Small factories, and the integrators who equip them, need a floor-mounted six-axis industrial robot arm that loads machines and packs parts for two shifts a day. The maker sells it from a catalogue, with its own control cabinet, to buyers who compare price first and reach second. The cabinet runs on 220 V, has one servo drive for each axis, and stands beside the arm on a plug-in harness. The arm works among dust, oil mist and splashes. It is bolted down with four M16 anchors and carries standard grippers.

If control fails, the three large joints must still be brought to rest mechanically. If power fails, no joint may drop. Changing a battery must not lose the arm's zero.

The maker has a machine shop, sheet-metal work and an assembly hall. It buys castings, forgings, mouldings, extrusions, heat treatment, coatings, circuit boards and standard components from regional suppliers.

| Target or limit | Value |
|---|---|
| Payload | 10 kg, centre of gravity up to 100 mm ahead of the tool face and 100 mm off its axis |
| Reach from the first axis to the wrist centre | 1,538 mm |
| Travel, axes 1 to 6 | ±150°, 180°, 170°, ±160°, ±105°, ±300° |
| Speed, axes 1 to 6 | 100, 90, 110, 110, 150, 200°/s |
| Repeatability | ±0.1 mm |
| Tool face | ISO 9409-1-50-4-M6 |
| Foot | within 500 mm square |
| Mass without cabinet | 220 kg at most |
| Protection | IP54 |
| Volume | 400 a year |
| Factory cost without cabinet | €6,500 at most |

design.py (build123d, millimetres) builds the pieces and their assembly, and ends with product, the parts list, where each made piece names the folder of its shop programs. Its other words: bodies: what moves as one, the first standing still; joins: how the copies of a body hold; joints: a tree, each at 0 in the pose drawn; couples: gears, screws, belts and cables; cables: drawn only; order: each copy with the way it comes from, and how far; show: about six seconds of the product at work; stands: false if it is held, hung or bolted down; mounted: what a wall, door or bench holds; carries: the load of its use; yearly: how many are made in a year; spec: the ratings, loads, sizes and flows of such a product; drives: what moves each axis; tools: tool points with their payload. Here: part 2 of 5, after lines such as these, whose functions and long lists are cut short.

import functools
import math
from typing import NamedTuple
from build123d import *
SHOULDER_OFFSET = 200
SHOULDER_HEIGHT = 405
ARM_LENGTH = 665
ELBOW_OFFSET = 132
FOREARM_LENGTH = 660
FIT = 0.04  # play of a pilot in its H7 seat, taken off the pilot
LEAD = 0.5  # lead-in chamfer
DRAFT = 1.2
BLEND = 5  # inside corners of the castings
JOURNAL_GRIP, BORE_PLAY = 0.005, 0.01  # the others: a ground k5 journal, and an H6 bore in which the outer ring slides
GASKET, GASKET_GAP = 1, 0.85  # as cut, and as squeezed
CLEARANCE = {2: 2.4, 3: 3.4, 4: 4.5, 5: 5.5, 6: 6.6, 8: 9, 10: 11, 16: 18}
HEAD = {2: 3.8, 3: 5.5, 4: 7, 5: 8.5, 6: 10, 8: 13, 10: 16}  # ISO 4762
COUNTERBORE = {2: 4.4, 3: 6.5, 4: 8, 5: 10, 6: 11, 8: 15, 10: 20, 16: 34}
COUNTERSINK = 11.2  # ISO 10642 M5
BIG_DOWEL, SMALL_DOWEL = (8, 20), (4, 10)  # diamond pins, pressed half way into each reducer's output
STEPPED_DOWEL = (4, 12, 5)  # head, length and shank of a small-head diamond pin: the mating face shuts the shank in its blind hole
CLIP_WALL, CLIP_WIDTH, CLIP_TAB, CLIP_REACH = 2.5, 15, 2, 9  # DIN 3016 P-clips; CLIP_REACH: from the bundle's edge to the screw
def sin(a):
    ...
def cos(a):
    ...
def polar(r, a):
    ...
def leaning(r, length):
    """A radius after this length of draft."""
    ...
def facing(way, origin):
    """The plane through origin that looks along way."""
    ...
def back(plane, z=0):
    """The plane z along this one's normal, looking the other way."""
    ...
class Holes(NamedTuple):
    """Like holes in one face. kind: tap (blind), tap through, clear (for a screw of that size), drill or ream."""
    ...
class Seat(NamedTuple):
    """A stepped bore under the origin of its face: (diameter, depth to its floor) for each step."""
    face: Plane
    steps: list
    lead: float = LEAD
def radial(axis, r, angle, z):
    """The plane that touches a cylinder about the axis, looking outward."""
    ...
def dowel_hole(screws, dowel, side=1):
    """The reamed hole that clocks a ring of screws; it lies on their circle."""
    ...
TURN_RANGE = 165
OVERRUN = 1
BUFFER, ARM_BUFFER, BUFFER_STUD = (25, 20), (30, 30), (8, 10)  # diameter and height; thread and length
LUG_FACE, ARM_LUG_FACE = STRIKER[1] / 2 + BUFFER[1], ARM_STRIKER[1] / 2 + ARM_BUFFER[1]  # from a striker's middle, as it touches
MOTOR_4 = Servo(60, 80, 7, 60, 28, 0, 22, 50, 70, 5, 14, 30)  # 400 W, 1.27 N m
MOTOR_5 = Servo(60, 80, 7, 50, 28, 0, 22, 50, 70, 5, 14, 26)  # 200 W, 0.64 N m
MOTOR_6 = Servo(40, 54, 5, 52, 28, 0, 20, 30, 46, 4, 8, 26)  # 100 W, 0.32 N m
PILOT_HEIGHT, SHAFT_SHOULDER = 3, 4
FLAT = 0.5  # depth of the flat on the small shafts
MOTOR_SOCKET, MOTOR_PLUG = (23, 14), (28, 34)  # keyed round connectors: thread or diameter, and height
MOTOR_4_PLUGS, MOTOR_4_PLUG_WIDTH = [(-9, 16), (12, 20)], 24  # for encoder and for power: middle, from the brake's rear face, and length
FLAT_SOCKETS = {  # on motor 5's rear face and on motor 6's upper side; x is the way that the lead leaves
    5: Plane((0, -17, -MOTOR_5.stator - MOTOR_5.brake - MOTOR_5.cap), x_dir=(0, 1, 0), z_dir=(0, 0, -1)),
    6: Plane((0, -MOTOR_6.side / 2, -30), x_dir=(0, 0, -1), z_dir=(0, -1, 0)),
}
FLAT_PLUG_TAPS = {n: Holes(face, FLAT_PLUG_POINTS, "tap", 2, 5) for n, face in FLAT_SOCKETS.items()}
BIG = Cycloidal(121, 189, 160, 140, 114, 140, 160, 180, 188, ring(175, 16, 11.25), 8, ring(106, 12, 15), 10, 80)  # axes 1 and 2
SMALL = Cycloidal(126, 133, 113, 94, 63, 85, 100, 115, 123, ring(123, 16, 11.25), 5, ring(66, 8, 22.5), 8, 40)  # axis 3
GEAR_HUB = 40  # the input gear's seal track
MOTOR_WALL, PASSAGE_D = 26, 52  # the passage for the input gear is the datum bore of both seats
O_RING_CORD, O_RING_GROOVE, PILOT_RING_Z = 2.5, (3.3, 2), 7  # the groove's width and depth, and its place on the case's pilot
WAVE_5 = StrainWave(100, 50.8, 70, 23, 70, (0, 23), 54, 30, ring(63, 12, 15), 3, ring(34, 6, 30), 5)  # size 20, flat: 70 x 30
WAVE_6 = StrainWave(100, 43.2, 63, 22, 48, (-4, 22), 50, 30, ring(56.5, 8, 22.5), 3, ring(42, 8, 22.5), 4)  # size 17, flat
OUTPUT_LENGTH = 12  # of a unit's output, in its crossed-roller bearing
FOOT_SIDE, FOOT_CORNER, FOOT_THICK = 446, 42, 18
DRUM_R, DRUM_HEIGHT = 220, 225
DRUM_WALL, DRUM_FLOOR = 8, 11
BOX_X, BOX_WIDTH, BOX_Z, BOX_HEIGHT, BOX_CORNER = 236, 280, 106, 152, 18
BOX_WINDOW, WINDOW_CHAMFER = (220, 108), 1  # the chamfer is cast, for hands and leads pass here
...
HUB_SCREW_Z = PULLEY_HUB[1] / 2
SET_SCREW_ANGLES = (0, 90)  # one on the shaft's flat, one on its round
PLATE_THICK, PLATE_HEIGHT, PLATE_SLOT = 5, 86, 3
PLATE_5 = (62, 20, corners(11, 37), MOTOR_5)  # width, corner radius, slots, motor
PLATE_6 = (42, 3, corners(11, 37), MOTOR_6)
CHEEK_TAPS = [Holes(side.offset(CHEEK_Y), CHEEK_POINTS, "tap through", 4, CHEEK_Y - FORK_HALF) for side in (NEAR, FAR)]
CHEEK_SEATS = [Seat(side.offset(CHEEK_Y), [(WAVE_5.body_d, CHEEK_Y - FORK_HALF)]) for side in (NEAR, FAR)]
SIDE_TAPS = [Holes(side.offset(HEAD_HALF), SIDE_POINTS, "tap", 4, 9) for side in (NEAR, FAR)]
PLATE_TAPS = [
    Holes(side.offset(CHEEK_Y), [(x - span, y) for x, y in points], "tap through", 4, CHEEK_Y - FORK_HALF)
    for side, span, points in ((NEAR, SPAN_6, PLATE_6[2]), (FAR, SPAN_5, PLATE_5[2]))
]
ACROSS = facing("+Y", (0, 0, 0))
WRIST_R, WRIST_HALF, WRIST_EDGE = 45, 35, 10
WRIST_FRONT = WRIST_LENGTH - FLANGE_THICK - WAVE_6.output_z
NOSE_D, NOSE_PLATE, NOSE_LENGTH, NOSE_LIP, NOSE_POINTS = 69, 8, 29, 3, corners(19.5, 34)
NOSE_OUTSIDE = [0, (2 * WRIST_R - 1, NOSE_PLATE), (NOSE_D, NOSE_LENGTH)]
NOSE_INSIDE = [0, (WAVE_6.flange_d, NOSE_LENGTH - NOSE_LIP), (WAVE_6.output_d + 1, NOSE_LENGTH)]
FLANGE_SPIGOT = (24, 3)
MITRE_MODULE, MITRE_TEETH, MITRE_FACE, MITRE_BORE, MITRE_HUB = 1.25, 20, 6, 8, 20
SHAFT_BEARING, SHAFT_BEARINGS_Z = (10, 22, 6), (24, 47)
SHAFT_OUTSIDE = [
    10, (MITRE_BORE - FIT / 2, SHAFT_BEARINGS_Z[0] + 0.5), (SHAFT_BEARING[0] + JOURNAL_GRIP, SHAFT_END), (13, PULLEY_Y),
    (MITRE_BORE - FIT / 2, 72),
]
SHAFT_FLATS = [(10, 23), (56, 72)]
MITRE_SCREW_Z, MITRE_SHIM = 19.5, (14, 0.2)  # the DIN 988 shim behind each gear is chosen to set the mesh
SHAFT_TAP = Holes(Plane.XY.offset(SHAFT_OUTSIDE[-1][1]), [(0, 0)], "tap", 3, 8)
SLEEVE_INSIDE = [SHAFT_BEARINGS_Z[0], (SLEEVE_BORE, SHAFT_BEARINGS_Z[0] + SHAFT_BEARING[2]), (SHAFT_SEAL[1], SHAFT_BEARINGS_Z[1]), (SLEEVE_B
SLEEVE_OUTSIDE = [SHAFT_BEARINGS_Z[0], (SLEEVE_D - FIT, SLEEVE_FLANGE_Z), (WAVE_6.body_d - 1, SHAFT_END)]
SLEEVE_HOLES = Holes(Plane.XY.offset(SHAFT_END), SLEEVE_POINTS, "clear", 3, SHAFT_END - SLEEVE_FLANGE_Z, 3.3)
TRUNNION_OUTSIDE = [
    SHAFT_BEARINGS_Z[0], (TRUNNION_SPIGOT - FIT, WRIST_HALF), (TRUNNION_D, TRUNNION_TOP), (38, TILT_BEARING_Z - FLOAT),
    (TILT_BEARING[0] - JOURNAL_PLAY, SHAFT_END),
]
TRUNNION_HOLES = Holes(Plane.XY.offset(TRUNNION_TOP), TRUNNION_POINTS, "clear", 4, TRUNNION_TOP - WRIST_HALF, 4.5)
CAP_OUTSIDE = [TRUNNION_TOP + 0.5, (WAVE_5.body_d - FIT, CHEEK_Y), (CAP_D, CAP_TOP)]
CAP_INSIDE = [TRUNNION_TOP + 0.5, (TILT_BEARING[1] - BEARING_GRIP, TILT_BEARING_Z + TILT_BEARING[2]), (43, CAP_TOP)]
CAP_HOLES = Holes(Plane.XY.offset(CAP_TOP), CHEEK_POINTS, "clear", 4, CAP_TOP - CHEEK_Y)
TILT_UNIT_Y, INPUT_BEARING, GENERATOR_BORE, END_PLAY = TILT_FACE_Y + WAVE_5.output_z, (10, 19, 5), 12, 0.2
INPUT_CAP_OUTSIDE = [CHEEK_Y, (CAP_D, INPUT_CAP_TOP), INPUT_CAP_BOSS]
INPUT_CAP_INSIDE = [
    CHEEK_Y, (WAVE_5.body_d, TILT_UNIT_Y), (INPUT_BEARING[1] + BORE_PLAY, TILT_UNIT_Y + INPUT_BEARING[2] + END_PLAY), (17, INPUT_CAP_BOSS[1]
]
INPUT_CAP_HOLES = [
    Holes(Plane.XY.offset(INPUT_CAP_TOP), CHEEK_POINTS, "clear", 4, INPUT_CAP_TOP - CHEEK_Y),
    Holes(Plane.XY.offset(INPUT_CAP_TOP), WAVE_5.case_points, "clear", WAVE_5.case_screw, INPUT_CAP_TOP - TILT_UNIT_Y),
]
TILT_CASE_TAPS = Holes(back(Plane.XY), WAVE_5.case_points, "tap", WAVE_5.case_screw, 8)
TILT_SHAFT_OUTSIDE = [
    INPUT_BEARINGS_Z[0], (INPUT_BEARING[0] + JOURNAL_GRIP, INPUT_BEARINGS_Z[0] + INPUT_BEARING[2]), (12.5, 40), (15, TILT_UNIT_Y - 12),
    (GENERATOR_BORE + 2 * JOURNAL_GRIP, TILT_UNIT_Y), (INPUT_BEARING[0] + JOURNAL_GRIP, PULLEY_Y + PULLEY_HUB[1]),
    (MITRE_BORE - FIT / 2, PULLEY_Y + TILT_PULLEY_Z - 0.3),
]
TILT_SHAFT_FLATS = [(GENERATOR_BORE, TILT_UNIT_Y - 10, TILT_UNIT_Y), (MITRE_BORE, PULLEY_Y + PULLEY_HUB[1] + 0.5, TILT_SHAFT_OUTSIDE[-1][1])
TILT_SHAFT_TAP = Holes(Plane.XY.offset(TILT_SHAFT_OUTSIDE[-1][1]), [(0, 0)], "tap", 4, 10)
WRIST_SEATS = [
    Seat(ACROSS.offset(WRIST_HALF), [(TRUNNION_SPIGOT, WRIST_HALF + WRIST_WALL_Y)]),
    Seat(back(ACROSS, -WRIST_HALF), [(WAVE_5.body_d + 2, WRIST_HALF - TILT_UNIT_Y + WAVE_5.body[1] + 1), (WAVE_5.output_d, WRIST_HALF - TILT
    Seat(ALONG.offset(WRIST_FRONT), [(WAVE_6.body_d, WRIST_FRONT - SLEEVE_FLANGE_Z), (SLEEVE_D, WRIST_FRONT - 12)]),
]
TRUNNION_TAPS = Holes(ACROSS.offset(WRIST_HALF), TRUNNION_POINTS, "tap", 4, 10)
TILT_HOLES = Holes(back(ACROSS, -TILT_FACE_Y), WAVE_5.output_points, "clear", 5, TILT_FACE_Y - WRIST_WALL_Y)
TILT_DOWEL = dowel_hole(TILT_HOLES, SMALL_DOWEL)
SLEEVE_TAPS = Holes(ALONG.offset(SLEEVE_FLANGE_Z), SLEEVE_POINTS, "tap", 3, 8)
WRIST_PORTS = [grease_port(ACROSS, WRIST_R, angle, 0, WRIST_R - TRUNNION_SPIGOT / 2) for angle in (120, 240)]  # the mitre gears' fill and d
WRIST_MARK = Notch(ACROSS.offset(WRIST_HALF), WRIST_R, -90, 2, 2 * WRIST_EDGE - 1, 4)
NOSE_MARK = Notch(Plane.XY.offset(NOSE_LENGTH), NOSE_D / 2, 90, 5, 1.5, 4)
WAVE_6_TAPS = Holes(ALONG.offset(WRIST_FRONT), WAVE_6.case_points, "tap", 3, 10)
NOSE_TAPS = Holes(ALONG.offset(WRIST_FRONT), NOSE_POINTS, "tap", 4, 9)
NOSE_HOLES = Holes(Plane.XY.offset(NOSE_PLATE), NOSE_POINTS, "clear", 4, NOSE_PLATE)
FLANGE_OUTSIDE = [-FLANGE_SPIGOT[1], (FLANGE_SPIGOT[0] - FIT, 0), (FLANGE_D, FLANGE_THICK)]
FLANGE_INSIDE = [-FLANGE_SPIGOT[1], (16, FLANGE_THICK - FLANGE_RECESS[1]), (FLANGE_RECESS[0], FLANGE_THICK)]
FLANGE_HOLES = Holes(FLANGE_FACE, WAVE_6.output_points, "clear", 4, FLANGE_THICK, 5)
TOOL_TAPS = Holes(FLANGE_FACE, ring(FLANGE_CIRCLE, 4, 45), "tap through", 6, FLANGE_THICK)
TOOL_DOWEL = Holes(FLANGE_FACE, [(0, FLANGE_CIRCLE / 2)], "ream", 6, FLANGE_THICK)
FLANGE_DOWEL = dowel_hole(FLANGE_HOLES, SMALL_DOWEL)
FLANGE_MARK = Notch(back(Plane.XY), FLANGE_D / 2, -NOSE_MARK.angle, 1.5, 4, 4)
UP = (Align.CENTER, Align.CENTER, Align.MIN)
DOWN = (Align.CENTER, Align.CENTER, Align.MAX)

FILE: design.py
# ---------------------------------------------------------------- features
def stepped(steps, inside=False, lead=LEAD):
    """Radius and z along a turned face, given as [z, (diameter, to z), ...], with a chamfer on each edge that stands out.

    A third number in a step limits its chamfers.
    """
    points, z, way = [], steps[0], -1 if inside else 1
    for k, (d, to, *own) in enumerate(steps[1:], 1):
        before, after = (way * (d - steps[i][0]) / 2 if 0 < i < len(steps) else math.inf for i in (k - 1, k + 1))
        a, b = (min(lead, *own, rise / 2, (to - z) / 4) if rise > 0 else 0 for rise in (before, after))
        points += [(d / 2 - way * a, z), (d / 2, z + a)] if a else [(d / 2, z)]
        points += [(d / 2, to - b), (d / 2 - way * b, to)] if b else [(d / 2, to)]
        z = to
    return points


def shape(points, plane=Plane.XY):
    """A closed outline through (x, y) or (x, y, corner radius)."""
    with BuildSketch(plane) as outline:
        with BuildLine():
            Polyline(*[p[:2] for p in points], close=True)
        make_face()
        for x, y, radius in (p for p in points if len(p) > 2):
            fillet(outline.vertices().sort_by_distance((x, y, 0))[0], radius)
    return outline.sketch


def turn(profile, plane=Plane.XY, mode=Mode.ADD):
    """Revolves a closed profile of (radius, z) about the plane's normal."""
    half = Plane(plane.origin, x_dir=plane.x_dir, z_dir=-plane.y_dir)
    revolve(shape(profile, half), Axis(plane.origin, plane.z_dir), mode=mode)


def turn_steps(outside, inside=None, lead=LEAD):
    bore = stepped(inside, True, lead)[::-1] if inside else [(0, outside[-1][1]), (0, outside[0])]
    turn(stepped(outside, lead=lead) + bore)


def round_bar(d, z0, z1, plane=Plane.XY, mode=Mode.ADD):
    with Locations(plane.offset(z0)):
        Cylinder(d / 2, z1 - z0, align=UP, mode=mode)


def bore(*seats):
    for seat in seats:
        profile, top = [(0, 0)], 0
        for d, depth in seat.steps:
            profile += [(d / 2 + seat.lead, -top), (d / 2, -top - seat.lead), (d / 2, -depth)]
            top = depth
        turn([*profile, (0, -top)], seat.face, Mode.SUBTRACT)


def drill(*groups):
    for holes in groups:
        steps = [(COUNTERBORE[holes.size], holes.sunk)] if holes.sunk else []
        steps += [(holes.size, holes.depth)] * holes.kind.startswith("tap")
        steps += [(holes.drill, holes.drilled)] * (holes.kind != "tap through")
        for d, depth in steps:
            with Locations(holes.face), Locations(*holes.points):
                Cylinder(d / 2, depth, align=DOWN, mode=Mode.SUBTRACT)


def notch_outline(mark, lift=0):
    with BuildSketch(mark.face.offset(lift)) as slot, Locations(polar(mark.r + mark.width - mark.length / 2, mark.angle)):
        SlotOverall(mark.length + 2 * mark.width, mark.width, rotation=mark.angle)
    return slot.sketch


def notch(*marks):
    for mark in marks:
        extrude(notch_outline(mark, 1), -mark.depth - 1, mode=Mode.SUBTRACT)


def rounded(width, height, radius, plane=Plane.XY):
    with BuildSketch(plane) as outline:
        RectangleRounded(width, height, radius)
    return outline.sketch


def tapered(sketch, way, length, angle=DRAFT):
    """The solid that a sketch sweeps along way, its walls leaning in by angle."""
    face, way = sketch.face(), Vector(way)
    block = Solid.extrude(face, way * length)
    walls = [wall for wall in block.faces() if abs(wall.normal_at().dot(way)) < 0.5]
    return block.draft(walls, Plane(face.center(), z_dir=way), angle)


def drafted(sketch, way, ahead, behind, mode=Mode.ADD):
    """Extrudes a sketch to both sides of the mould's parting, with draft."""
    add(tapered(sketch, way, ahead) + tapered(sketch, -Vector(way), behind), mode=mode)


def blend(part, near, radius):
    """Rounds the edge that lies nearest to a point."""
    fillet(min(part.edges(), key=lambda edge: edge.distance_to(near)), radius)


# ---------------------------------------------------------------- base
def stop_boss_outline():
    return shape([(x, -y, *corner) for x, y, *corner in STOP_BOSS] + STOP_BOSS[::-1], Plane.XY.offset(DRUM_HEIGHT))


def stop_slot():
    return rounded(STOP_SIDE + 14, STOP_SIDE + STOP_PLAY, 6.5, facing("+Z", (STOP_X, 0, DRUM_HEIGHT)))


@functools.cache
def base_skin():
    with BuildPart() as skin:
        add(tapered(rounded(FOOT_SIDE, FOOT_SIDE, FOOT_CORNER), (0, 0, 1), FOOT_THICK))
        fillet(skin.edges().group_by(Axis.Z)[-1], 2)
        turn([(0, FOOT_THICK), (DRUM_R, FOOT_THICK), (leaning(DRUM_R, DRUM_HEIGHT - FOOT_THICK), DRUM_HEIGHT), (0, DRUM_HEIGHT)])
        fillet(skin.edges().filter_by(lambda e: e.length > 2 * math.pi * (DRUM_R - 0.1)), 3)
        with BuildPart(mode=Mode.PRIVATE) as box:  # for the connectors
            extrude(rounded(BOX_WIDTH, BOX_HEIGHT, BOX_CORNER, BOX_FACE), -100)
            fillet(box.edges().group_by(Axis.X)[-1], 4)
        add(box.part)
        fillet(skin.edges(Select.NEW), BLEND)
        with BuildPart(mode=Mode.PRIVATE) as boss:  # for the stop; it overhangs the panel
            extrude(stop_boss_outline(), BOX_Z + BOX_HEIGHT / 2 - DRUM_HEIGHT - 6)
            under = [(BOX_X - 0.5, BOX_Z), (LUG_R, BOX_Z), (LUG_R, STOP_BOSS_UNDER[1]), (BOX_X - 0.5, STOP_BOSS_UNDER[0])]
            extrude(shape(under, Plane.XZ), BOX_WIDTH / 2, both=True, mode=Mode.SUBTRACT)
        add(boss.part)
    return skin.part


@functools.cache
def base_room():
    """The ring-shaped room for the harness loop, open at the top and through the connector box"""
    inner, top = DRUM_R - DRUM_WALL, DRUM_HEIGHT + 10
    with BuildPart() as room:
        turn([
            (0, PEDESTAL_TOP), (PEDESTAL_R, PEDESTAL_TOP), (PEDESTAL_R + 2, DRUM_FLOOR, 6), (inner, DRUM_FLOOR, 6),
            (leaning(inner, top - DRUM_FLOOR), top), (0, top),
        ])
        level = TRAY_TOP - TRAY_THICK
        rib = shape([(PEDESTAL_R - 2, 0), (inner + 2, 0), (inner + 2, level), (RIB_FLAT_R, level), (PEDESTAL_R - 2, RIB_TOP)], Plane.XZ)
        for angle in RIB_ANGLES:
            extrude(Rot(0, 0, angle) * rib, RIB_WIDTH / 2, both=True, mode=Mode.SUBTRACT)
        extrude(rounded(BOX_WIDTH - 2 * DRUM_WALL, BOX_HEIGHT - 2 * DRUM_WALL, BOX_CORNER - DRUM_WALL, BOX_FACE.offset(-16)), -70)
        fillet(room.edges().group_by(Axis.X)[-1], 3)
        extrude(rounded(*BOX_WINDOW, 10, BOX_FACE.offset(10)), -30)
        add(tapered(rounded(*BOX_WINDOW, 10, BOX_FACE.offset(-WINDOW_CHAMFER)), (1, 0, 0), 5 * WINDOW_CHAMFER, -45))
        for posts, height in ((TRAY_POINTS, level), ([EARTH_POST], EARTH_POST_TOP)):
            with Locations(*posts):
                Cone(POST_D - leaning(POST_D / 2, height), POST_D / 2, height, align=UP, mode=Mode.SUBTRACT)
    return room.part


@functools.cache
def base_recess():
    """The hollow under the pedestal, from which axis 1's carrier is screwed on"""
    with BuildPart() as recess:
        turn([(0, -10), (PEDESTAL_R - 8, -10), (PEDESTAL_R - 10.5, PEDESTAL_UNDER, 3), (0, PEDESTAL_UNDER)])
    return recess.part


def make_base():
    with BuildPart() as base:
        add(base_skin())
        add([base_room(), base_recess()], mode=Mode.SUBTRACT)
        bore(PEDESTAL_SEAT)
        extrude(stop_slot(), -STOP_SUNK, mode=Mode.SUBTRACT)
        drill(ANCHOR_HOLES, FOOT_DOWELS, *FOOT_SPOTS, LIFTING_TAPS, *EARTH_TAPS, PEDESTAL_HOLES, PEDESTAL_DOWEL, PANEL_TAPS, STOP_TAPS, TRAY_TAPS)
        drill(DRAIN_EXIT, DRAIN_TAP, DRAIN_PASSAGE, DRAIN_SUMP, *WEEP_TAPS, *WEEP_HOLES)
        notch(BASE_MARK)
    return base.part


def make_stop_block():
    with BuildPart() as block:
        Box(STOP_SIDE, STOP_SIDE, STOP_HEIGHT, align=UP)
        drill(STOP_HOLES)
    return block.part


def stop_buffer_outlines():
    """Its edge, whose flanks lie flat against the turret's lug at each end of the turn, and its hole."""
    a = 180 - TURN_RANGE - OVERRUN
    flank = [(x, ((STOP_X + x) * sin(a) - LUG_WIDTH / 2) / cos(a), 2) for x in (-STOP_BUFFER_WIDTH / 2, STOP_BUFFER_WIDTH / 2)]
    return shape([(x, -y, r) for x, y, r in flank] + flank[::-1]), rounded(STOP_SIDE - STOP_BUFFER_GRIP, STOP_SIDE - STOP_BUFFER_GRIP, 2.1)


def make_stop_buffer():
    edge, hole = stop_buffer_outlines()
    with BuildPart() as buffer:
        extrude(edge, STOP_HEIGHT - STOP_SUNK)
        extrude(hole, STOP_HEIGHT - STOP_SUNK, mode=Mode.SUBTRACT)
    return buffer.part


def tray_outline():
    first, last = TRAY_SPAN
    with BuildSketch() as outline:
        with BuildLine():
            for r in TRAY_RADII:
                CenterArc((0, 0), r, first, last - first)
            for angle in TRAY_SPAN:
                Line(*[polar(r, angle) for r in TRAY_RADII])
        make_face()
        fillet([outline.vertices().sort_by_distance((*polar(r, angle), 0))[0] for r in TRAY_RADII for angle in TRAY_SPAN], 10)
    return outline.sketch


def make_harness_tray():
    with BuildPart() as tray:
        extrude(tray_outline(), TRAY_THICK)
        drill(TRAY_HOLES)
    return tray.part


def panel_outline():
    with BuildSketch() as outline:
        RectangleRounded(*PANEL_SIZE, 10)
        for span, at in SOCKETS:
            with Locations(at):
                RectangleRounded(span - SOCKET_CUTOUT[0], SOCKET_CUTOUT[1], 2, mode=Mode.SUBTRACT)
        with Locations(DOOR_AT):
            RectangleRounded(*DOOR_WINDOW, mode=Mode.SUBTRACT)
    return outline.sketch


def make_connector_panel():
    with BuildPart() as panel:
        extrude(panel_outline(), PANEL_THICK)
        drill(PANEL_HOLES, SOCKET_TAPS, DOOR_TAPS, STANDOFF_HOLES)
    return panel.part


def make_battery_door():
    with BuildPart() as door:
        extrude(rounded(*DOOR_SIZE), PANEL_THICK)
        drill(DOOR_HOLES)
    return door.part


def make_battery_board():
    with BuildPart() as board:
        Box(*BOARD_SIZE, align=UP)
        drill(BOARD_HOLES, CELL_HOLES)
    return board.part


# ---------------------------------------------------------------- turret
def cup_slope():
    """All that lies above the slanted rim of motor 1's cup."""
    rise = math.tan(math.radians(CUP_SLOPE))
    return shape(
        [(CUP_R + 5, CUP_RIM_Z - (CUP_R + 5) * rise), (CUP_R + 5, CUP_TOP + 10), ((CUP_RIM_Z - CUP_TOP - 10) / rise, CUP_TOP + 10)],
        Plane.XZ,
    )


@functools.cache
def turret_skin():
    inner, floor = CUP_R - CUP_WALL, AXIS_1.origin.Z
    with BuildPart() as skin:  # the disc, with the cup above it and the hub of axis 1 below
        turn([
            (0, HUB_UNDER), (HUB_R, HUB_UNDER), (hub_radius(DISC_UNDER), DISC_UNDER, 5), (DISC_R, DISC_UNDER),
            (leaning(DISC_R, 9), DISC_TOP - 1), (DISC_R - 1.2, DISC_TOP), (CUP_R + 1, DISC_TOP, 3),
            (leaning(CUP_R + 1, CUP_TOP - DISC_TOP), CUP_TOP), (0, CUP_TOP),
        ])
        extrude(cup_slope(), CUP_R + 5, both=True, mode=Mode.SUBTRACT)
        add(tapered(rounded(50, LUG_WIDTH, 4, facing("+Z", (25 - LUG_R, 0, DISC_UNDER))), (0, 0, 1), LUG_TOP - DISC_UNDER))  # stop lug
        extrude(shape(NECK, Plane.XZ.offset(-NECK_NEAR)), NECK_FAR - NECK_NEAR, dir=(0, 1, 0))
        well = [(0, floor), (88, floor), (91, floor - 5), (inner, floor - 5, 5), (leaning(inner, CUP_TOP - floor), CUP_TOP + 1), (0, CUP_TOP + 1)]
        turn(well, mode=Mode.SUBTRACT)  # for motor 1
        turn([(0, BARREL_NEAR), (BARREL_R, BARREL_NEAR, 6), (BARREL_R, BARREL_FAR), (0, BARREL_FAR)], AXIS_2.offset(-AXIS_2.origin.Y))
        extrude(rounded(MOTOR_PAD, MOTOR_PAD, MOTOR_PAD_CORNER, AXIS_2), 20)
        blend(skin, (-SHOULDER_OFFSET - MOTOR_PAD / 2, BARREL_NEAR, SHOULDER_HEIGHT), 3)
        blend(skin, (NECK[1][0], 0, DISC_TOP), 8)
        blend(skin, (-SHOULDER_OFFSET + 66, NECK_FAR, SHOULDER_HEIGHT - 75), BLEND)
        with BuildPart(mode=Mode.PRIVATE) as way_in:
            x0, x1, z = CUP_NOTCH
            extrude(shape([(x0, z), (x1, z), (x1, CUP_TOP + 5), (x0, CUP_TOP + 5)], Plane.XZ.offset(-CUP_NOTCH_Y)), CUP_R, dir=(0, 1, 0))
            round_bar(2 * BARREL_R + 2, 0, 2 * BARREL_FAR, AXIS_2, Mode.SUBTRACT)
        add(way_in.part, mode=Mode.SUBTRACT)
        with BuildPart(mode=Mode.PRIVATE) as lugs:
            for angle, way in ARM_STOPS:
                at = Rot(0, 0, angle) * Pos(STOP_R + ARM_BUFFER[0] / 2 + 2 - STOP_LUG[0] / 2, way * (ARM_LUG_FACE + STOP_LUG[1] / 2))
                extrude(AXIS_2.offset(STOP_LUG_Y[0] - AXIS_2.origin.Y) * at * rounded(*STOP_LUG, 2), STOP_LUG_Y[1] - STOP_LUG_Y[0])
            round_bar(2 * (inner - 14), floor, CUP_TOP, mode=Mode.SUBTRACT)  # motor 1 passes
        add(lugs.part)
        with Locations(back(LOOP_TAPS.face)), Locations(*[(x, -y) for x, y in LOOP_POINTS]):  # pads for the loop's clips
            Cone(POST_D / 2, POST_D / 2 + 1, LOOP_PAD + 1, align=UP)
        round_bar(2 * BARREL_R + 6, 0, 20, AXIS_2.offset(BARREL_FAR - AXIS_2.origin.Y), Mode.SUBTRACT)
    return skin.part


@functools.cache
def turret_rooms():
    """The grease rooms of axes 1 and 2, the cable way in the neck and the hatch's window"""
    rooms = []
    for axis, r in ((AXIS_1, HUB_ROOM_R), (AXIS_2, BARREL_ROOM_R)):
        with BuildPart() as room:
            turn([(0, MOTOR_WALL), (r, MOTOR_WALL, 8), (r, BIG.spigot_z - 14, 6), (BIG.pilot / 2 - 3, BIG.spigot_z - 1), (0, BIG.spigot_z - 1)], axis)
        rooms.append(room.part)
    with BuildPart() as neck:
        extrude(shape(NECK_ROOM, Plane.XZ.offset(-NECK_NEAR - NECK_WALL)), NECK_FAR - NECK_NEAR - 2 * NECK_WALL, dir=(0, 1, 0))
    with BuildPart() as window:
        add(tapered(Pos(0, 0, DISC_UNDER - 1) * segment(*HATCH_WINDOW, 10), (0, 0, 1), 16, -2))
    return [*rooms, neck.part, window.part]


def segment(front, inner, outer, corner):
    """The part of a ring that lies behind x = front."""
    with BuildSketch() as outline:
        Circle(outer)
        Circle(inner, mode=Mode.SUBTRACT)
        split(bisect_by=Plane.YZ.offset(front))
        fillet([v for v in outline.vertices() if abs(v.X - front) < 0.01], corner)
    return outline.sketch


def make_turret():
    with BuildPart() as turret:
        add(turret_skin())
        add(turret_rooms(), mode=Mode.SUBTRACT)
        bore(MOTOR_1_SEAT, MOTOR_2_SEAT, CASE_1_SEAT, CASE_2_SEAT)
        for axis in (AXIS_1, AXIS_2):
            round_bar(BIG.pilot, BIG.spigot_z - 6, BIG.spigot_z, axis, Mode.SUBTRACT)
        drill(MOTOR_1_TAPS, MOTOR_2_TAPS, CASE_1_TAPS, CASE_2_TAPS, HATCH_TAPS, TRUNK_GLAND, NECK_GLANDS, *TURRET_PORTS, WELL_DRAIN)
        drill(*ARM_BUFFER_TAPS, *HUB_TAPS, LOOP_TAPS, TURRET_EARTH)
        notch(DISC_MARK, BARREL_MARK)
    return turret.part


def hatch_outline():
    return segment(HATCH_X, *HATCH_RADII, 4)


def make_hatch():
    with BuildPart() as hatch:
        extrude(hatch_outline(), HATCH_THICK)
        drill(HATCH_HOLES)
        with Locations(HATCH_HOLES.face), Locations(*HATCH_POINTS):
            CounterSinkHole(HATCH_HOLES.drill / 2, COUNTERSINK / 2, HATCH_THICK, 90)
    return hatch.part


# ---------------------------------------------------------------- lower arm
def arm_outline(inset=0):
    """Two hubs and the waist between them, at the mould's parting."""
    (x0, w0), (x1, w1) = ARM_WAIST
    a = math.degrees(math.atan2(w0, x0) + math.acos(ARM_HUB_R / math.hypot(x0, w0)))
    b = math.degrees(math.atan2(w1, ARM_LENGTH - x1) + math.acos(ARM_END_R / math.hypot(ARM_LENGTH - x1, w1)))
    (ax, ay), (bx, by) = polar(ARM_HUB_R, a), polar(ARM_END_R, b)
    with BuildSketch(Plane.XY.offset(ARM_PARTING)) as outline:
        with BuildLine():
            for s in (1, -1):
                FilletPolyline((ax, s * ay), (x0, s * w0), (x1, s * w1), (ARM_LENGTH - bx, s * by), radius=160)
            ThreePointArc((ax, ay), (-ARM_HUB_R, 0), (ax, -ay))
            ThreePointArc((ARM_LENGTH - bx, by), (ARM_LENGTH + ARM_END_R, 0), (ARM_LENGTH - bx, -by))
        make_face()
        if inset:
            offset(amount=-inset)
    return outline.sketch


def arm_side(inset=0):
    """The arm seen edge on: it is cranked toward the narrower elbow."""
    ends = (-ARM_HUB_R - 5, ARM_LENGTH + ARM_END_R + 5)
    near, far = ([
        (ends[0], z), (ARM_CRANK_FROM, z, 500), (ARM_CRANK_TO, z - ARM_CRANK, 150), (ends[1], z - ARM_CRANK),
    ] for z in (ARM_NEAR + inset, ARM_NEAR + ARM_THICK - inset))
    return shape(near + far[::-1], Plane.XZ)

@functools.cache
def arm_skin():
    with BuildPart() as skin:
        drafted(arm_outline(), (0, 0, 1), ARM_THICK, ARM_THICK)
        extrude(arm_side(), ARM_HUB_R + 5, both=True, mode=Mode.INTERSECT)
        fillet(skin.edges(Select.NEW), ARM_EDGE)
        with Locations((ARM_LENGTH, 0, ELBOW_BOSS_Z)):
            Cone(leaning(ELBOW_BOSS_R, 30) - 1, ELBOW_BOSS_R - 1, 30, align=UP)
        fillet(skin.edges(Select.NEW), BLEND)
        for x, r, angle, section, tip, root in STRIKERS:
            add(tapered(Pos(x, 0, root) * Rot(0, 0, angle) * Pos(r, 0) * rounded(*section, 4), (0, 0, -1), root - tip))
    return skin.part


@functools.cache
def arm_room():
    """The cable way along the arm and the open pockets at its hubs, on the far side"""
    floors = (SHOULDER_HOLES.face.origin.Z, ELBOW_HOLES.face.origin.Z)
    with BuildPart() as room:
        extrude(Pos(0, 0, -ARM_THICK) * arm_outline(ARM_WALL + 0.5), 2 * ARM_THICK)
        extrude(arm_side(ARM_WALL), ARM_HUB_R, both=True, mode=Mode.INTERSECT)
        fillet(room.edges(Select.NEW), 3)
        with Locations((ARM_LENGTH / 2, 0, 0)):
            Box(ARM_LENGTH - 60, 2 * ARM_HUB_R, 400, mode=Mode.INTERSECT)
        thick, width = ARM_LIP
        with BuildPart(mode=Mode.PRIVATE) as lips:
            extrude(Pos(0, 0, ARM_THICK - thick) * arm_side(), ARM_HUB_R, both=True)
            with BuildPart(mode=Mode.INTERSECT):
                for x, r, end in ARM_POCKETS:
                    extrude(pocket_outline(x, r + width, end + math.copysign(width, end - x), POCKET_TIP + width), ARM_NEAR + ARM_THICK + 1)
        add(lips.part, mode=Mode.SUBTRACT)
        for (x, r, end), floor, step in zip(ARM_POCKETS, floors, POCKET_STEPS):
            hub = facing("+Z", (x, 0, 0))
            round_bar(2 * r + 14, 0, floor, hub, Mode.SUBTRACT)
            round_bar(2 * r, floor, ARM_NEAR + ARM_THICK + 10, hub)
            extrude(Pos(0, 0, floor + step) * pocket_outline(x, r - 1, end), ARM_NEAR + ARM_THICK + 10 - floor - step)
        for x, r, angle, (length, thick), _, root in STRIKERS:  # a bar ties each striker to its hub
            extrude(Pos(x, 0) * Rot(0, 0, angle) * Pos(r + length / 2 - 23, 0) * rounded(48, thick, 6), root + 12, mode=Mode.SUBTRACT)
        for x, z in TRUNK_CLIPS:  # bosses
            extrude(Pos(x, -CLIP_REACH) * rounded(*TRUNK_BOSS, 6), z, mode=Mode.SUBTRACT)
        with Locations(ARM_EARTH.face), Locations(*ARM_EARTH.points):
            Cylinder(POST_D / 2, ARM_THICK, align=DOWN, mode=Mode.SUBTRACT)
    return room.part


def pocket_outline(x, r, end, tip=POCKET_TIP):
    """A drop shape from the circle r about x to a round tip at end."""
    way = math.copysign(1, end - x)
    centre = end - way * tip
    a = math.degrees(math.acos((r - tip) / abs(centre - x)))
    big, small = [(x + way * r * cos(a), s * r * sin(a)) for s in (1, -1)], [(centre + way * tip * cos(a), s * tip * sin(a)) for s in (1, -1)]
    with BuildSketch() as outline:
        with BuildLine():
            ThreePointArc(big[0], (x - way * r, 0), big[1])
            ThreePointArc(small[0], (end, 0), small[1])
            for p, q in zip(big, small):
                Line(p, q)
        make_face()
    return outline.sketch


def make_lower_arm():
    with BuildPart() as arm:
        add(arm_skin())
        add(arm_room(), mode=Mode.SUBTRACT)
        bore(SHOULDER_SEAT, ELBOW_SEAT)
        drill(SHOULDER_HOLES, ELBOW_HOLES, SHOULDER_PLUG, ELBOW_PLUG, SHOULDER_DOWEL, ELBOW_DOWEL, *TRUNK_TAPS, ARM_EARTH)
        notch(*ARM_MARKS)
    return arm.part


# ---------------------------------------------------------------- elbow
KNUCKLE = facing("+Y", (0, 0, -ELBOW_OFFSET))


def junction_window():
    length, width, corner = JUNCTION_SIZE
    return rounded(length - 2 * JUNCTION_WALL, width - 2 * JUNCTION_WALL, corner - JUNCTION_WALL)


@functools.cache
def elbow_skin():
    with BuildPart() as skin:
        turn([(0, ELBOW_REAR), *ELBOW_SKIN, (0, ELBOW_FRONT)], ALONG)
        with BuildPart(mode=Mode.PRIVATE) as web:  # its flanks sweep out into the barrel
            drafted(shape(WEB, Plane.XZ), (0, 1, 0), ELBOW_R, ELBOW_R)
            extrude(shape(WEB_FLANK + [(-y, *rest) for y, *rest in WEB_FLANK[::-1]], Plane.YZ), ELBOW_FRONT, both=True, mode=Mode.INTERSECT)
        add(web.part)
        turn(
            [
                (0, KNUCKLE_FAR), (leaning(KNUCKLE_R + 1, KNUCKLE_FAR), KNUCKLE_FAR), (KNUCKLE_R + 1, 0),
                (leaning(KNUCKLE_R + 1, KNUCKLE_NEAR), KNUCKLE_NEAR), (0, KNUCKLE_NEAR),
            ],
            KNUCKLE,
        )
        for x in PADS_X:  # mounting pads for the user's valves, with stock
            drafted(rounded(PAD_SIZE[0], 24, 2, facing("+Y", (x, 0, PAD_TOP - 9))), (0, 1, 0), PAD_SIZE[1] / 2, PAD_SIZE[1] / 2)
        add(tapered(rounded(*JUNCTION_SIZE, JUNCTION_RIM), (0, 1, 0), JUNCTION_DEPTH + 30, -DRAFT))
        blend(skin, (JUNCTION_X, -65, JUNCTION_SIZE[1] / 2), 3)
        with BuildPart(mode=Mode.PRIVATE) as hollow:
            add(tapered(JUNCTION_RIM * junction_window(), (0, 1, 0), JUNCTION_DEPTH))
            fillet(hollow.edges().group_by(Axis.Y)[-1], 2)
        add(hollow.part, mode=Mode.SUBTRACT)
        with BuildPart(mode=Mode.PRIVATE) as lugs:
            for angle, way in ELBOW_STOPS:
                level = Plane(AXIS_3.location * Pos(0, 0, ELBOW_MOTOR_Y + ELBOW_STOP_Y) * Rot(0, 0, angle))
                outline = shape([(x, way * y, *corner) for x, y, *corner in ELBOW_LUG], level)
                add(tapered(outline, (0, 1, 0), ELBOW_STOP_Y, -DRAFT) + tapered(outline, (0, -1, 0), ELBOW_LUG_Y - ELBOW_STOP_Y))
                if way < 0:  # the rear lug
                    gusset = shape([(x, way * y) for x, y in ELBOW_GUSSET], level.offset(-KNUCKLE_FAR - ELBOW_STOP_Y))
                    add(tapered(gusset, (0, 1, 0), -KNUCKLE_FAR, -DRAFT))
            turn([(0, 0), (leaning(ELBOW_LUG_ROOM, 35), 0), (ELBOW_LUG_ROOM, 35), (0, 35)], CASE_3_SEAT.face, Mode.SUBTRACT)
        add(lugs.part)
    return skin.part


@functools.cache
def elbow_rooms():
    """The room in which the wrist cables wind round the roll shaft, and the grease room of axis 3"""
    with BuildPart() as room:
        turn(
            [
                (0, ELBOW_ROOM[0]), (ELBOW_ROOM_R - 10, ELBOW_ROOM[0], 5), (ELBOW_ROOM_R - 8, 7, 8),
                (ELBOW_ROOM_R, 14, 8), (ELBOW_ROOM_R, ELBOW_ROOM[1], 6), (0, ELBOW_ROOM[1]),
            ],
            ALONG,
        )
        extrude(shape(WEB_ROOM, Plane.XZ), WEB_HALF - 9, both=True)
        round_bar(2 * KNUCKLE_R, -ELBOW_R, ELBOW_R, KNUCKLE, Mode.SUBTRACT)
        extrude(rounded(*JUNCTION_OPENING, JUNCTION_FLOOR), -25)
    with BuildPart() as grease:
        turn(
            [
                (0, MOTOR_WALL), (KNUCKLE_ROOM_R, MOTOR_WALL, 6), (KNUCKLE_ROOM_R, SMALL.spigot_z - 8, 5),
                (SMALL.pilot / 2 - 3, SMALL.spigot_z - 1), (0, SMALL.spigot_z - 1),
            ],
            AXIS_3,
        )
    return [room.part, grease.part]


def make_elbow_housing():
    with BuildPart() as elbow:
        add(elbow_skin())
        add(elbow_rooms(), mode=Mode.SUBTRACT)
        with Locations((0, 0, PAD_TOP)):
            Box(400, 200, 10, align=UP, mode=Mode.SUBTRACT)
        bore(MOTOR_3_SEAT, CASE_3_SEAT, ELBOW_FRONT_SEAT, ELBOW_REAR_SEAT)
        round_bar(SMALL.pilot, SMALL.spigot_z - 4, SMALL.spigot_z, AXIS_3, Mode.SUBTRACT)
        drill(MOTOR_3_TAPS, CASE_3_TAPS, CASE_3_DOWEL, COVER_TAPS, PAD_TAPS, KNUCKLE_PORT, *ELBOW_BUFFER_TAPS)
        drill(LID_TAPS, CLIP_PLATE_TAPS, *OUTLET_SPOTS, *JUNCTION_OUTLETS)
        notch(KNUCKLE_MARK, FRONT_MARK)
    return elbow.part


def make_junction_lid():
    with BuildPart() as lid:
        extrude(rounded(*JUNCTION_SIZE), LID_THICK)
        drill(LID_HOLES)
    return lid.part


def clip_plate_outline():
    with BuildSketch() as outline, Locations(CLIP_PLATE_AT):
        RectangleRounded(*CLIP_PLATE)
    return outline.sketch


def make_clip_plate():
    with BuildPart() as plate:
        extrude(clip_plate_outline(), CLIP_PLATE_THICK)
        drill(CLIP_PLATE_HOLES, COIL_CLIP_TAP, TIE_HOLE)
    return plate.part


def make_rear_cover():
    with BuildPart() as cover:
        turn_steps(COVER_OUTSIDE, COVER_INSIDE)
        drill(COVER_HOLES, MOTOR_4_TAPS, WAVE_4_TAPS)
    return cover.part


def make_roll_shaft():
    with BuildPart() as shaft:
        turn_steps(ROLL_OUTSIDE, ROLL_INSIDE)
        extrude(rounded(*ROLL_WINDOW, ROLL_WINDOW_FACE), ROLL_D, mode=Mode.SUBTRACT)  # the wrist cables enter here
        with Locations(ROLL_CLIP_TAP.face), Locations((CLIP_REACH + 1, 0)):
            Box(ROLL_FLAT[1], ROLL_D, ROLL_FLAT[0], align=UP, mode=Mode.SUBTRACT)
        drill(ROLL_HOLES, ROLL_TAPS, *ROLL_DOWELS, ROLL_CLIP_TAP)
        notch(ROLL_MARK)
    return shaft.part


# ---------------------------------------------------------------- forearm
def side_outline(inset=0):
    """A cheek and its cover seen along axis 5, about the wrist centre."""
    r, rear, corner = HEAD_R - inset, HEAD_REAR - FOREARM_LENGTH + inset, HEAD_CORNER - inset
    with BuildSketch() as outline:
        with BuildLine():
            FilletPolyline((0, r), (rear, r), (rear, -r), (0, -r), radius=corner)
            ThreePointArc((0, -r), (r, 0), (0, r))
        make_face()
    return outline.sketch


def tube(start, wall=0):
    """The round tube and its flare into the square head, lofted through superellipses at even steps."""
    sections, count = [], 22
    for k in range(count):
        x = start + (FLARE_TO - start) * k / (count - 1)
        t = max(0, (x - FLARE_FROM) / (FLARE_TO - FLARE_FROM))
        t = t * t * (3 - 2 * t)
        half, n = TUBE_R + (FLARE_HALF - TUBE_R) * t - wall, 2 + 1.5 * t
        points = [(x, *polar(half / (abs(cos(a)) ** n + abs(sin(a)) ** n) ** (1 / n), a)) for a in range(-90, 270, 15)]
        sections.append(Face(Wire([Edge.make_spline([Vector(p) for p in points], periodic=True, parameters=list(range(25)))])))
    loft(sections)


@functools.cache
def forearm_skin():
    with BuildPart() as skin:
        tube(ROOT_X + 2)
        drafted(NEAR * side_outline(-HEAD_CROWN), (0, 1, 0), HEAD_HALF, HEAD_HALF)
        fillet(skin.edges(Select.NEW), BLEND)
        turn(
            [
                (0, ROOT_X - 4), (SPIGOT_R - LEAD, ROOT_X - 4), (SPIGOT_R, ROOT_X - 4 + LEAD), (SPIGOT_R, ROOT_X),
                (ROOT_D / 2, ROOT_X), (ROOT_D / 2, ROOT_X + ROOT_THICK), (COLLAR_R, ROOT_X + ROOT_THICK),
                (COLLAR_R, ROOT_X + ROOT_THICK + 4), (TUBE_R - 1, ROOT_X + ROOT_THICK + 16),
                (0, ROOT_X + ROOT_THICK + 16),
            ],
            ALONG,
        )
    return skin.part


@functools.cache
def forearm_room():
    """The bore of the tube and the room for the wrist motors"""
    start, end, height = MOTOR_WINDOW
    with BuildPart() as room:
        tube(ROOT_X - 20, TUBE_WALL + 1)
        extrude(rounded(end - start - 2, 2 * HEAD_R - 14, 16, facing("+Y", ((start + end) / 2 + 1, 0, 0))), FORK_HALF, both=True)
        extrude(rounded(end - start, height, 5, facing("+Y", ((start + end) / 2, 0, 0))), HEAD_HALF + 10, both=True)
    return room.part


def fork_gap(stock=0):
    return rounded(200, 2 * (FORK_HALF - stock), FORK_CORNER, facing("+Z", (FORK_ROOT + 100, 0, 0)))


def make_forearm():
    with BuildPart() as forearm:
        add(forearm_skin())
        add(forearm_room(), mode=Mode.SUBTRACT)
        extrude(fork_gap(), HEAD_R + 5, both=True, mode=Mode.SUBTRACT)
        for side in (NEAR, FAR):  # pockets for the belts
            extrude(side.offset(CHEEK_Y) * side_outline(RIM), HEAD_HALF - CHEEK_Y, mode=Mode.SUBTRACT)
        extrude(rounded(*LEAD_NOTCH, LEAD_NOTCH_FACE), FORK_HALF - CHEEK_Y, mode=Mode.SUBTRACT)
        bore(*CHEEK_SEATS)
        drill(ROOT_HOLES, ROOT_DOWEL, *CHEEK_TAPS, *SIDE_TAPS, *PLATE_TAPS)
        notch(CHEEK_MARK)
    return forearm.part


@functools.cache
def side_cover_skin():
    with BuildPart() as cover:
        add(tapered(side_outline(), (0, 0, 1), SIDE_LIP))
        add(tapered(cover.faces().sort_by(Axis.Z)[-1], (0, 0, 1), SIDE_HEIGHT - SIDE_LIP, SIDE_BEVEL))
        fillet(cover.edges().group_by(Axis.Z)[-1], 6)
    return cover.part


@functools.cache
def side_cover_room():
    with BuildPart() as room:
        add(tapered(side_outline(RIM), (0, 0, 1), SIDE_HEIGHT - SIDE_WALL, 20))
        fillet(room.edges().group_by(Axis.Z)[-1], 3)
    return room.part


def make_side_cover():
    with BuildPart() as cover:
        add(side_cover_skin())
        add(side_cover_room(), mode=Mode.SUBTRACT)
        drill(SIDE_HOLES)
    return cover.part


def plate_outline(width, corner, points, motor):
    with BuildSketch() as outline:
        RectangleRounded(width, PLATE_HEIGHT, corner)
        Circle(motor.pilot / 2 + 0.15, mode=Mode.SUBTRACT)
        with Locations(*points):  # slots, to tension the belt
            SlotCenterToCenter(PLATE_SLOT, CLEARANCE[4], mode=Mode.SUBTRACT)
    return outline.sketch


def plate_taps(motor):
    return Holes(Plane.XY.offset(PLATE_THICK), motor.points, "tap through", motor.screw, PLATE_THICK)


def make_motor_plate_5():
    with BuildPart() as plate:
        extrude(plate_outline(*PLATE_5), PLATE_THICK)
        drill(plate_taps(MOTOR_5))
    return plate.part


def make_motor_plate_6():
    with BuildPart() as plate:
        extrude(plate_outline(*PLATE_6), PLATE_THICK)
        drill(plate_taps(MOTOR_6))
    return plate.part


# ---------------------------------------------------------------- wrist
def wrist_outline():
    with BuildSketch() as outline:
        with BuildLine():
            Polyline((0, WRIST_R), (WRIST_FRONT, WRIST_R), (WRIST_FRONT, -WRIST_R), (0, -WRIST_R))
            ThreePointArc((0, -WRIST_R), (-WRIST_R, 0), (0, WRIST_R))
        make_face()
    return outline.sketch


def make_wrist_body():
    with BuildPart() as body:
        extrude(ACROSS * wrist_outline(), WRIST_HALF, both=True)
        fillet([e for e in body.edges() if abs(e.center().Y) > WRIST_HALF - 1 and e.center().X < WRIST_FRONT - 1], WRIST_EDGE)
        bore(*WRIST_SEATS)
        drill(TRUNNION_TAPS, TILT_HOLES, TILT_DOWEL, SLEEVE_TAPS, WAVE_6_TAPS, NOSE_TAPS, *WRIST_PORTS)
        notch(WRIST_MARK)
    return body.part


def make_wrist_nose():
    with BuildPart() as nose:
        turn_steps(NOSE_OUTSIDE, NOSE_INSIDE)
        Box(2 * WRIST_HALF, 2 * WRIST_R, NOSE_LENGTH, align=UP, mode=Mode.INTERSECT)  # flats, to pass between the cheeks
        drill(NOSE_HOLES)
        notch(NOSE_MARK)
    return nose.part


def make_tool_flange():
    with BuildPart() as flange:
        turn_steps(FLANGE_OUTSIDE, FLANGE_INSIDE)
        drill(FLANGE_HOLES, FLANGE_DOWEL, TOOL_TAPS, TOOL_DOWEL)
        notch(FLANGE_MARK)
    return flange.part


def make_trunnion():
    with BuildPart() as trunnion:
        turn_steps(TRUNNION_OUTSIDE, SLEEVE_INSIDE)
        drill(TRUNNION_HOLES)
    return trunnion.part


def make_bearing_cap():
    with BuildPart() as cap:
        turn_steps(CAP_OUTSIDE, CAP_INSIDE)
        drill(CAP_HOLES)
    return cap.part


def make_input_cap():
    with BuildPart() as cap:
        turn_steps(INPUT_CAP_OUTSIDE, INPUT_CAP_INSIDE)
        drill(*INPUT_CAP_HOLES)
    return cap.part


def make_gear_sleeve():
    with BuildPart() as sleeve:
        turn_steps(SLEEVE_OUTSIDE, SLEEVE_INSIDE)
        drill(SLEEVE_HOLES)
    return sleeve.part


def flat(shaft, z0, z1, mode=Mode.SUBTRACT):
    with Locations((shaft / 2 - FLAT, 0, z0)):
        Box(2, shaft, z1 - z0, align=(Align.MIN, Align.CENTER, Align.MIN), mode=mode)


def make_mitre_shaft():
    with BuildPart() as shaft:
        turn_steps(SHAFT_OUTSIDE, lead=0.3)
        for z0, z1 in SHAFT_FLATS:
            flat(MITRE_BORE, z0, z1)
        drill(SHAFT_TAP)
    return shaft.part


def make_tilt_shaft():
    with BuildPart() as shaft:
        turn_steps(TILT_SHAFT_OUTSIDE, lead=0.3)
        for d, z0, z1 in TILT_SHAFT_FLATS:
            flat(d, z0, z1)
        drill(TILT_SHAFT_TAP)
    return shaft.part


# ---------------------------------------------------------------- gaskets
def gasket_outlines(name):
    """A gasket's edge, its window and the screw holes that it shares with its cover."""
    return {
        "panel": lambda: (rounded(*PANEL_SIZE, 10), rounded(*BOX_WINDOW, 10), PANEL_HOLES),
        "door": lambda: (rounded(*DOOR_SIZE), rounded(*DOOR_WINDOW), DOOR_HOLES),
        "hatch": lambda: (hatch_outline(), segment(*HATCH_WINDOW, 10), HATCH_HOLES),
        "side": lambda: (side_outline(), side_outline(RIM), SIDE_HOLES),
        "junction": lambda: (rounded(*JUNCTION_SIZE), junction_window(), LID_HOLES),
    }[name]()


def gasket(name):
    edge, window, holes = gasket_outlines(name)
    with BuildPart() as sheet:
        extrude(edge, GASKET)
        extrude(window, GASKET, mode=Mode.SUBTRACT)
        drill(Holes(Plane.XY.offset(GASKET), holes.points, "clear", holes.size, GASKET))
    return sheet.part


def make_panel_gasket():
    return gasket("panel")


def make_door_gasket():
    return gasket("door")


def make_hatch_gasket():
    return gasket("hatch")


def make_side_gasket():
    return gasket("side")


def make_junction_gasket():
    return gasket("junction")


# ---------------------------------------------------------------- bought: servo motors
def round_socket(d, height, plane=Plane.XY):
    """A round connector's threaded shell, with the key in its bore."""
    round_bar(d, 0, height, plane)
    round_bar(d - 5, height - 10, height, plane, Mode.SUBTRACT)
    with Locations(plane), Locations((d / 2 - 2.5, 0, height)):
        Box(3, 2, 10, align=DOWN)


def plug_face(d, height):
    """Hollows a round plug for that socket: the nut's thread, and the insert with its keyway."""
    round_bar(d, 0, height, mode=Mode.SUBTRACT)
    round_bar(d - 5.2, height - 9, height)
    with Locations((d / 2 - 2.6, 0, height)):
        Box(3.2, 2.2, 10, align=DOWN, mode=Mode.SUBTRACT)


def flat_socket(plane=Plane.XY, play=0, mode=Mode.ADD):
    """The insert of a flat connector; one cut corner keys it."""
    x, y = 7 + play, 4.5 + play
    extrude(shape([(-x, -y), (x, -y), (x, y - 3), (x - 3, y), (-x, y)], plane), 4 + play, mode=mode)

def motor_section(motor, grooved=True):
    """The square frame, with a groove at each corner for the screws and their key."""
    with BuildSketch() as section:
        Rectangle(motor.side, motor.side)
        Circle(motor.diagonal / 2, mode=Mode.INTERSECT)
        if grooved:
            r = HEAD[motor.screw] / 2 + motor.side / 50
            with Locations(*[(x + math.copysign(20 - r, x), y + math.copysign(20 - r, y)) for x, y in motor.points]):
                RectangleRounded(40, 40, r, mode=Mode.SUBTRACT)
    return section.sketch


def motor_stator(motor):
    with BuildPart() as frame:
        extrude(motor_section(motor, False), -motor.flange)
        extrude(motor_section(motor), -motor.stator)
        round_bar(motor.pilot - FIT, 0, PILOT_HEIGHT)
        round_bar(0.5 * motor.side + 1, 5 - motor.stator, -motor.flange - 2, mode=Mode.SUBTRACT)
        round_bar(motor.shaft + 1.1, -motor.stator, PILOT_HEIGHT, mode=Mode.SUBTRACT)
        drill(Holes(Plane.XY, motor.points, "clear", motor.screw, motor.flange))
        if motor is MOTOR_6:
            flat_socket(FLAT_SOCKETS[6])
            drill(FLAT_PLUG_TAPS[6])
    return frame.part


def motor_brake(motor):
    with BuildPart() as brake:
        extrude(Pos(0, 0, -motor.stator) * motor_section(motor), -motor.brake)
        chamfer(brake.faces().sort_by(Axis.Z)[0].edges(), 3 if motor.cap_d else motor.side / 100)
        round_bar(0.6 * motor.side + 1, -motor.stator - 14.2, -motor.stator - 9.8, mode=Mode.SUBTRACT)
        round_bar(motor.shaft + 1.1, -motor.stator - motor.brake, -motor.stator, mode=Mode.SUBTRACT)
        if motor.cap_d:
            round_socket(*MOTOR_SOCKET, motor_inlet(motor))
    return brake.part


def motor_inlet(motor):
    return facing("+X", (motor.side / 2, motor.inlet, -motor.stator - 19))


def motor_encoder(motor):
    rear = -motor.stator - motor.brake
    with BuildPart() as encoder:
        if motor.cap_d:
            r = motor.cap_d / 2
            turn([(0, rear), (r + 2, rear), (r + 2, rear - 1), (r, rear - 4, 3), (r, rear - motor.cap, 4), (0, rear - motor.cap)])
        else:
            extrude(Pos(0, 0, rear) * motor_section(motor), -motor.cap)
            chamfer(encoder.faces().sort_by(Axis.Z)[0].edges(), 1)
        round_bar(0.62 * motor.side, rear - motor.cap + 3, rear, mode=Mode.SUBTRACT)
        round_bar(0.45 * motor.side, rear - motor.cap + 3, rear - 7)  # read head and its board
        if motor is MOTOR_4:  # plugs for power and encoder
            for z, length in MOTOR_4_PLUGS:
                extrude(rounded(length, MOTOR_4_PLUG_WIDTH, 2, Plane((motor.side / 2, 0, rear + z), x_dir=(0, 0, 1), z_dir=(1, 0, 0))), 20)
            with Locations((motor.side / 2 + 1, 0, rear + 2)):
                Box(2, MOTOR_4_PLUG_WIDTH, 30)
        if motor is MOTOR_5:
            flat_socket(FLAT_SOCKETS[5])
            drill(FLAT_PLUG_TAPS[5])
    return encoder.part


def motor_rotor(motor):
    rear = -motor.stator - motor.brake
    with BuildPart() as rotor:
        round_bar(motor.shaft + 1, rear - 4, SHAFT_SHOULDER)
        turn_steps([0, (motor.shaft - FIT / 2, motor.shaft_length)])
        round_bar(0.5 * motor.side, 5.1 - motor.stator, -motor.flange - 2.1)  # magnets
        round_bar(0.6 * motor.side, -motor.stator - 14, -motor.stator - 10)  # brake disc
        round_bar(0.45 * motor.side, rear - 6, rear - 4)  # code disc
        if motor.cap_d:  # DIN 6885 key 6 x 6
            with Locations((motor.shaft / 2 - 0.5, 0, motor.shaft_length / 2 + 4)):
                Box(6, 6 - FIT, motor.shaft_length - 18)
        else:
            flat(motor.shaft, PILOT_HEIGHT + 2, motor.shaft_length)
        if motor.cap_d or motor is MOTOR_4:
            drill(shaft_tap(motor))
    return rotor.part


def shaft_tap(motor):
    return Holes(Plane.XY.offset(motor.shaft_length), [(0, 0)], "tap", 6 if motor.cap_d else 4, 16)


# ---------------------------------------------------------------- bought: reducers, teeth not drawn
def carrier_profile(unit, play):
    """The carrier's outside: a main bearing at each end, and the case's pin ring between them."""
    r, a, b = unit.carrier_d / 2 + play, unit.spigot_z + 16, unit.nose_z - 16
    return [(r, unit.spigot_z), (r, a + play), (r - 9, a + play), (r - 9, b - play), (r, b - play)]


def cycloidal_case(unit):
    with BuildPart() as case:
        outside = stepped([unit.spigot_z, (unit.pilot - FIT, unit.seat_z), (unit.flange_d, unit.flange_z), (unit.pilot, unit.nose_z)])
        turn(outside + [(unit.carrier_d / 2 + 0.05, unit.nose_z)] + carrier_profile(unit, 0.05)[::-1])
        with BuildPart(Plane.XY.offset(unit.spigot_z + PILOT_RING_Z), mode=Mode.SUBTRACT):
            Cylinder(unit.pilot / 2, O_RING_GROOVE[0])
            Cylinder(unit.pilot / 2 - O_RING_GROOVE[1], O_RING_GROOVE[0], mode=Mode.SUBTRACT)
        drill(case_holes(unit))
        if unit is SMALL:
            drill(dowel_hole(case_holes(unit), STEPPED_DOWEL))
    return case.part


def case_holes(unit):
    return Holes(Plane.XY.offset(unit.flange_z), unit.case_points, "clear", unit.case_screw, unit.flange_z - unit.seat_z)


def carrier_taps(unit):
    return Holes(Plane.XY.offset(unit.output_z), unit.output_points, "tap", unit.output_screw, 2 * unit.output_screw + 2)


def dowel_seat(screws, dowel):
    return dowel_hole(screws, dowel)._replace(depth=dowel[1] / 2)


def cycloidal_carrier(unit):
    r, groove, (width, depth) = unit.carrier_d / 2 - FIT / 2, unit.face_ring / 2, O_RING_GROOVE
    with BuildPart() as carrier:
        face = [
            (r - LEAD, unit.output_z), (groove + width, unit.output_z), (groove + width, unit.output_z - depth),
            (groove, unit.output_z - depth), (groove, unit.output_z),
        ]
        turn(carrier_profile(unit, -FIT / 2) + [(r, unit.output_z - LEAD), *face, (14, unit.output_z), (14, unit.spigot_z)])
        drill(carrier_taps(unit), dowel_seat(carrier_taps(unit), BIG_DOWEL))
    return carrier.part


def input_gear(unit, motor):
    """The reducer's input gear, bored and keyed for the motor's shaft."""
    end = motor.shaft_length
    with BuildPart() as gear:
        turn_steps(
            [PILOT_HEIGHT + 2, (GEAR_HUB, end + 4), (23, unit.output_z - 18), (27, unit.output_z - 4)],
            [PILOT_HEIGHT + 2, (motor.shaft, end), (CLEARANCE[6], end + 8), (12, unit.output_z - 4)],
        )
        with Locations((motor.shaft / 2 - 0.3, 0, 0)):
            Box(6, 6, end, align=UP, mode=Mode.SUBTRACT)
    return gear.part


def wave_case_holes(unit):
    return Holes(Plane.XY.offset(unit.flange), unit.case_points, "clear", unit.case_screw, unit.flange)


def wave_taps(unit):
    return Holes(Plane.XY.offset(unit.output_z), unit.output_points, "tap", unit.output_screw, 1.5 * unit.output_screw + 1)


def wave_rooms(unit):
    """Where the output's bearing starts, and where its flexspline cup ends, along z."""
    return unit.output_z - OUTPUT_LENGTH, unit.body[0] + 3


def wave_case(unit):
    inner, cup = wave_rooms(unit)
    with BuildPart() as case:
        turn_steps([unit.body[0], (unit.body_d - FIT, unit.body[1])])
        if unit.flange_d > unit.body_d:
            round_bar(unit.flange_d - FIT, 0, unit.flange)
        round_bar(unit.output_d + 0.06, inner - 0.05, unit.output_z, mode=Mode.SUBTRACT)
        round_bar(unit.spline + 0.1, cup - 0.05, inner + 0.05, mode=Mode.SUBTRACT)
        round_bar(unit.spline - 2.8, *unit.body, mode=Mode.SUBTRACT)
        drill(TILT_CASE_TAPS if unit is WAVE_5 else wave_case_holes(unit))
    return case.part


def wave_output(unit):
    inner, cup = wave_rooms(unit)
    with BuildPart() as output:
        turn_steps([inner, (unit.output_d - FIT, unit.output_z)])
        round_bar(unit.spline, cup, inner)
        round_bar(unit.spline - 3, cup, inner + 1, mode=Mode.SUBTRACT)
        if unit is WAVE_5:  # for the input shaft's bearing
            bore(Seat(back(Plane.XY, inner + 1), [(INPUT_BEARING[1] + BORE_PLAY, INPUT_BEARING[2]), (16, INPUT_BEARING[2] + 2)], 0.3))
        else:  # for the head of the wave generator's screw
            round_bar(9, inner, inner + 3, mode=Mode.SUBTRACT)
        if unit is WAVE_6:  # centres the tool flange
            bore(Seat(Plane.XY.offset(unit.output_z), [(FLANGE_SPIGOT[0], FLANGE_SPIGOT[1] + 1)]))
        drill(wave_taps(unit), dowel_seat(wave_taps(unit), SMALL_DOWEL))
    return output.part


def wave_generator(unit, shaft, end=0, screw_d=0):
    """The elliptical cam in its bearing, drawn round, with a D bore: up to end, where a screw holds it, or right through."""
    cup = wave_rooms(unit)[1]
    with BuildPart() as generator:
        round_bar(unit.spline - 3.1, cup + 0.1, cup + 9)
        round_bar(21.9, unit.body[0] + 1, end + 3 if end else cup + 9)
        if end:
            round_bar(CLEARANCE[screw_d], end, end + 3, mode=Mode.SUBTRACT)
        with BuildPart(mode=Mode.SUBTRACT):
            round_bar(shaft, unit.body[0], end or cup + 9)
            flat(shaft + FIT, *((cup + 2, end) if end else (0, cup + 6)))
    return generator.part


# ---------------------------------------------------------------- bought: gears, belts, bearings, seals, fittings, screws
def set_screw_taps(d, shaft, z):
    return [Holes(radial(Plane.XY, d / 2, angle, z), [(0, 0)], "tap through", 4, (d - shaft) / 2 + 1) for angle in SET_SCREW_ANGLES]


MITRE_TAPS = set_screw_taps(MITRE_HUB, MITRE_BORE, MITRE_SCREW_Z)
MITRE_BACK = SHAFT_BEARINGS_Z[0] - MITRE_SHIM[1]


def make_mitre_gear():
    """Stock straight mitre gear; its cone's apex is the origin."""
    m, pitch = MITRE_MODULE, MITRE_MODULE * MITRE_TEETH / 2
    small = 1 - MITRE_FACE / math.hypot(pitch, pitch)

    def on_cone(height, scale):
        return (pitch + height * m * cos(45)) * scale, (pitch - height * m * sin(45)) * scale

    flank = [(-1.4, 0.95), (-0.6, 0.9), (0, 0.74), (0.5, 0.54), (1, 0.3)]  # height and half width, in modules
    with BuildPart() as gear:
        heel, toe = on_cone(-1.2, 1), on_cone(-1.2, small)
        turn([
            (MITRE_BORE / 2, toe[1]), toe, heel, (MITRE_HUB / 2, heel[1] + 1.5),
            (MITRE_HUB / 2, MITRE_BACK - 0.8), (6.5, MITRE_BACK - 0.8), (6.5, MITRE_BACK), (MITRE_BORE / 2, MITRE_BACK),
        ])
        section = flank + [(h, -w) for h, w in flank[::-1]]
        ends = [Face(Wire.make_polygon([(on_cone(h, s)[0], w * m * s, on_cone(h, s)[1]) for h, w in section])) for s in (small + 0.001, 0.999)]
        tooth = loft(ends, ruled=True, mode=Mode.PRIVATE)
        with PolarLocations(0, MITRE_TEETH):
            add(tooth)
        drill(*MITRE_TAPS)
    return gear.part


def pulley_taps(shaft):
    return set_screw_taps(PULLEY_HUB[0], shaft, HUB_SCREW_Z)
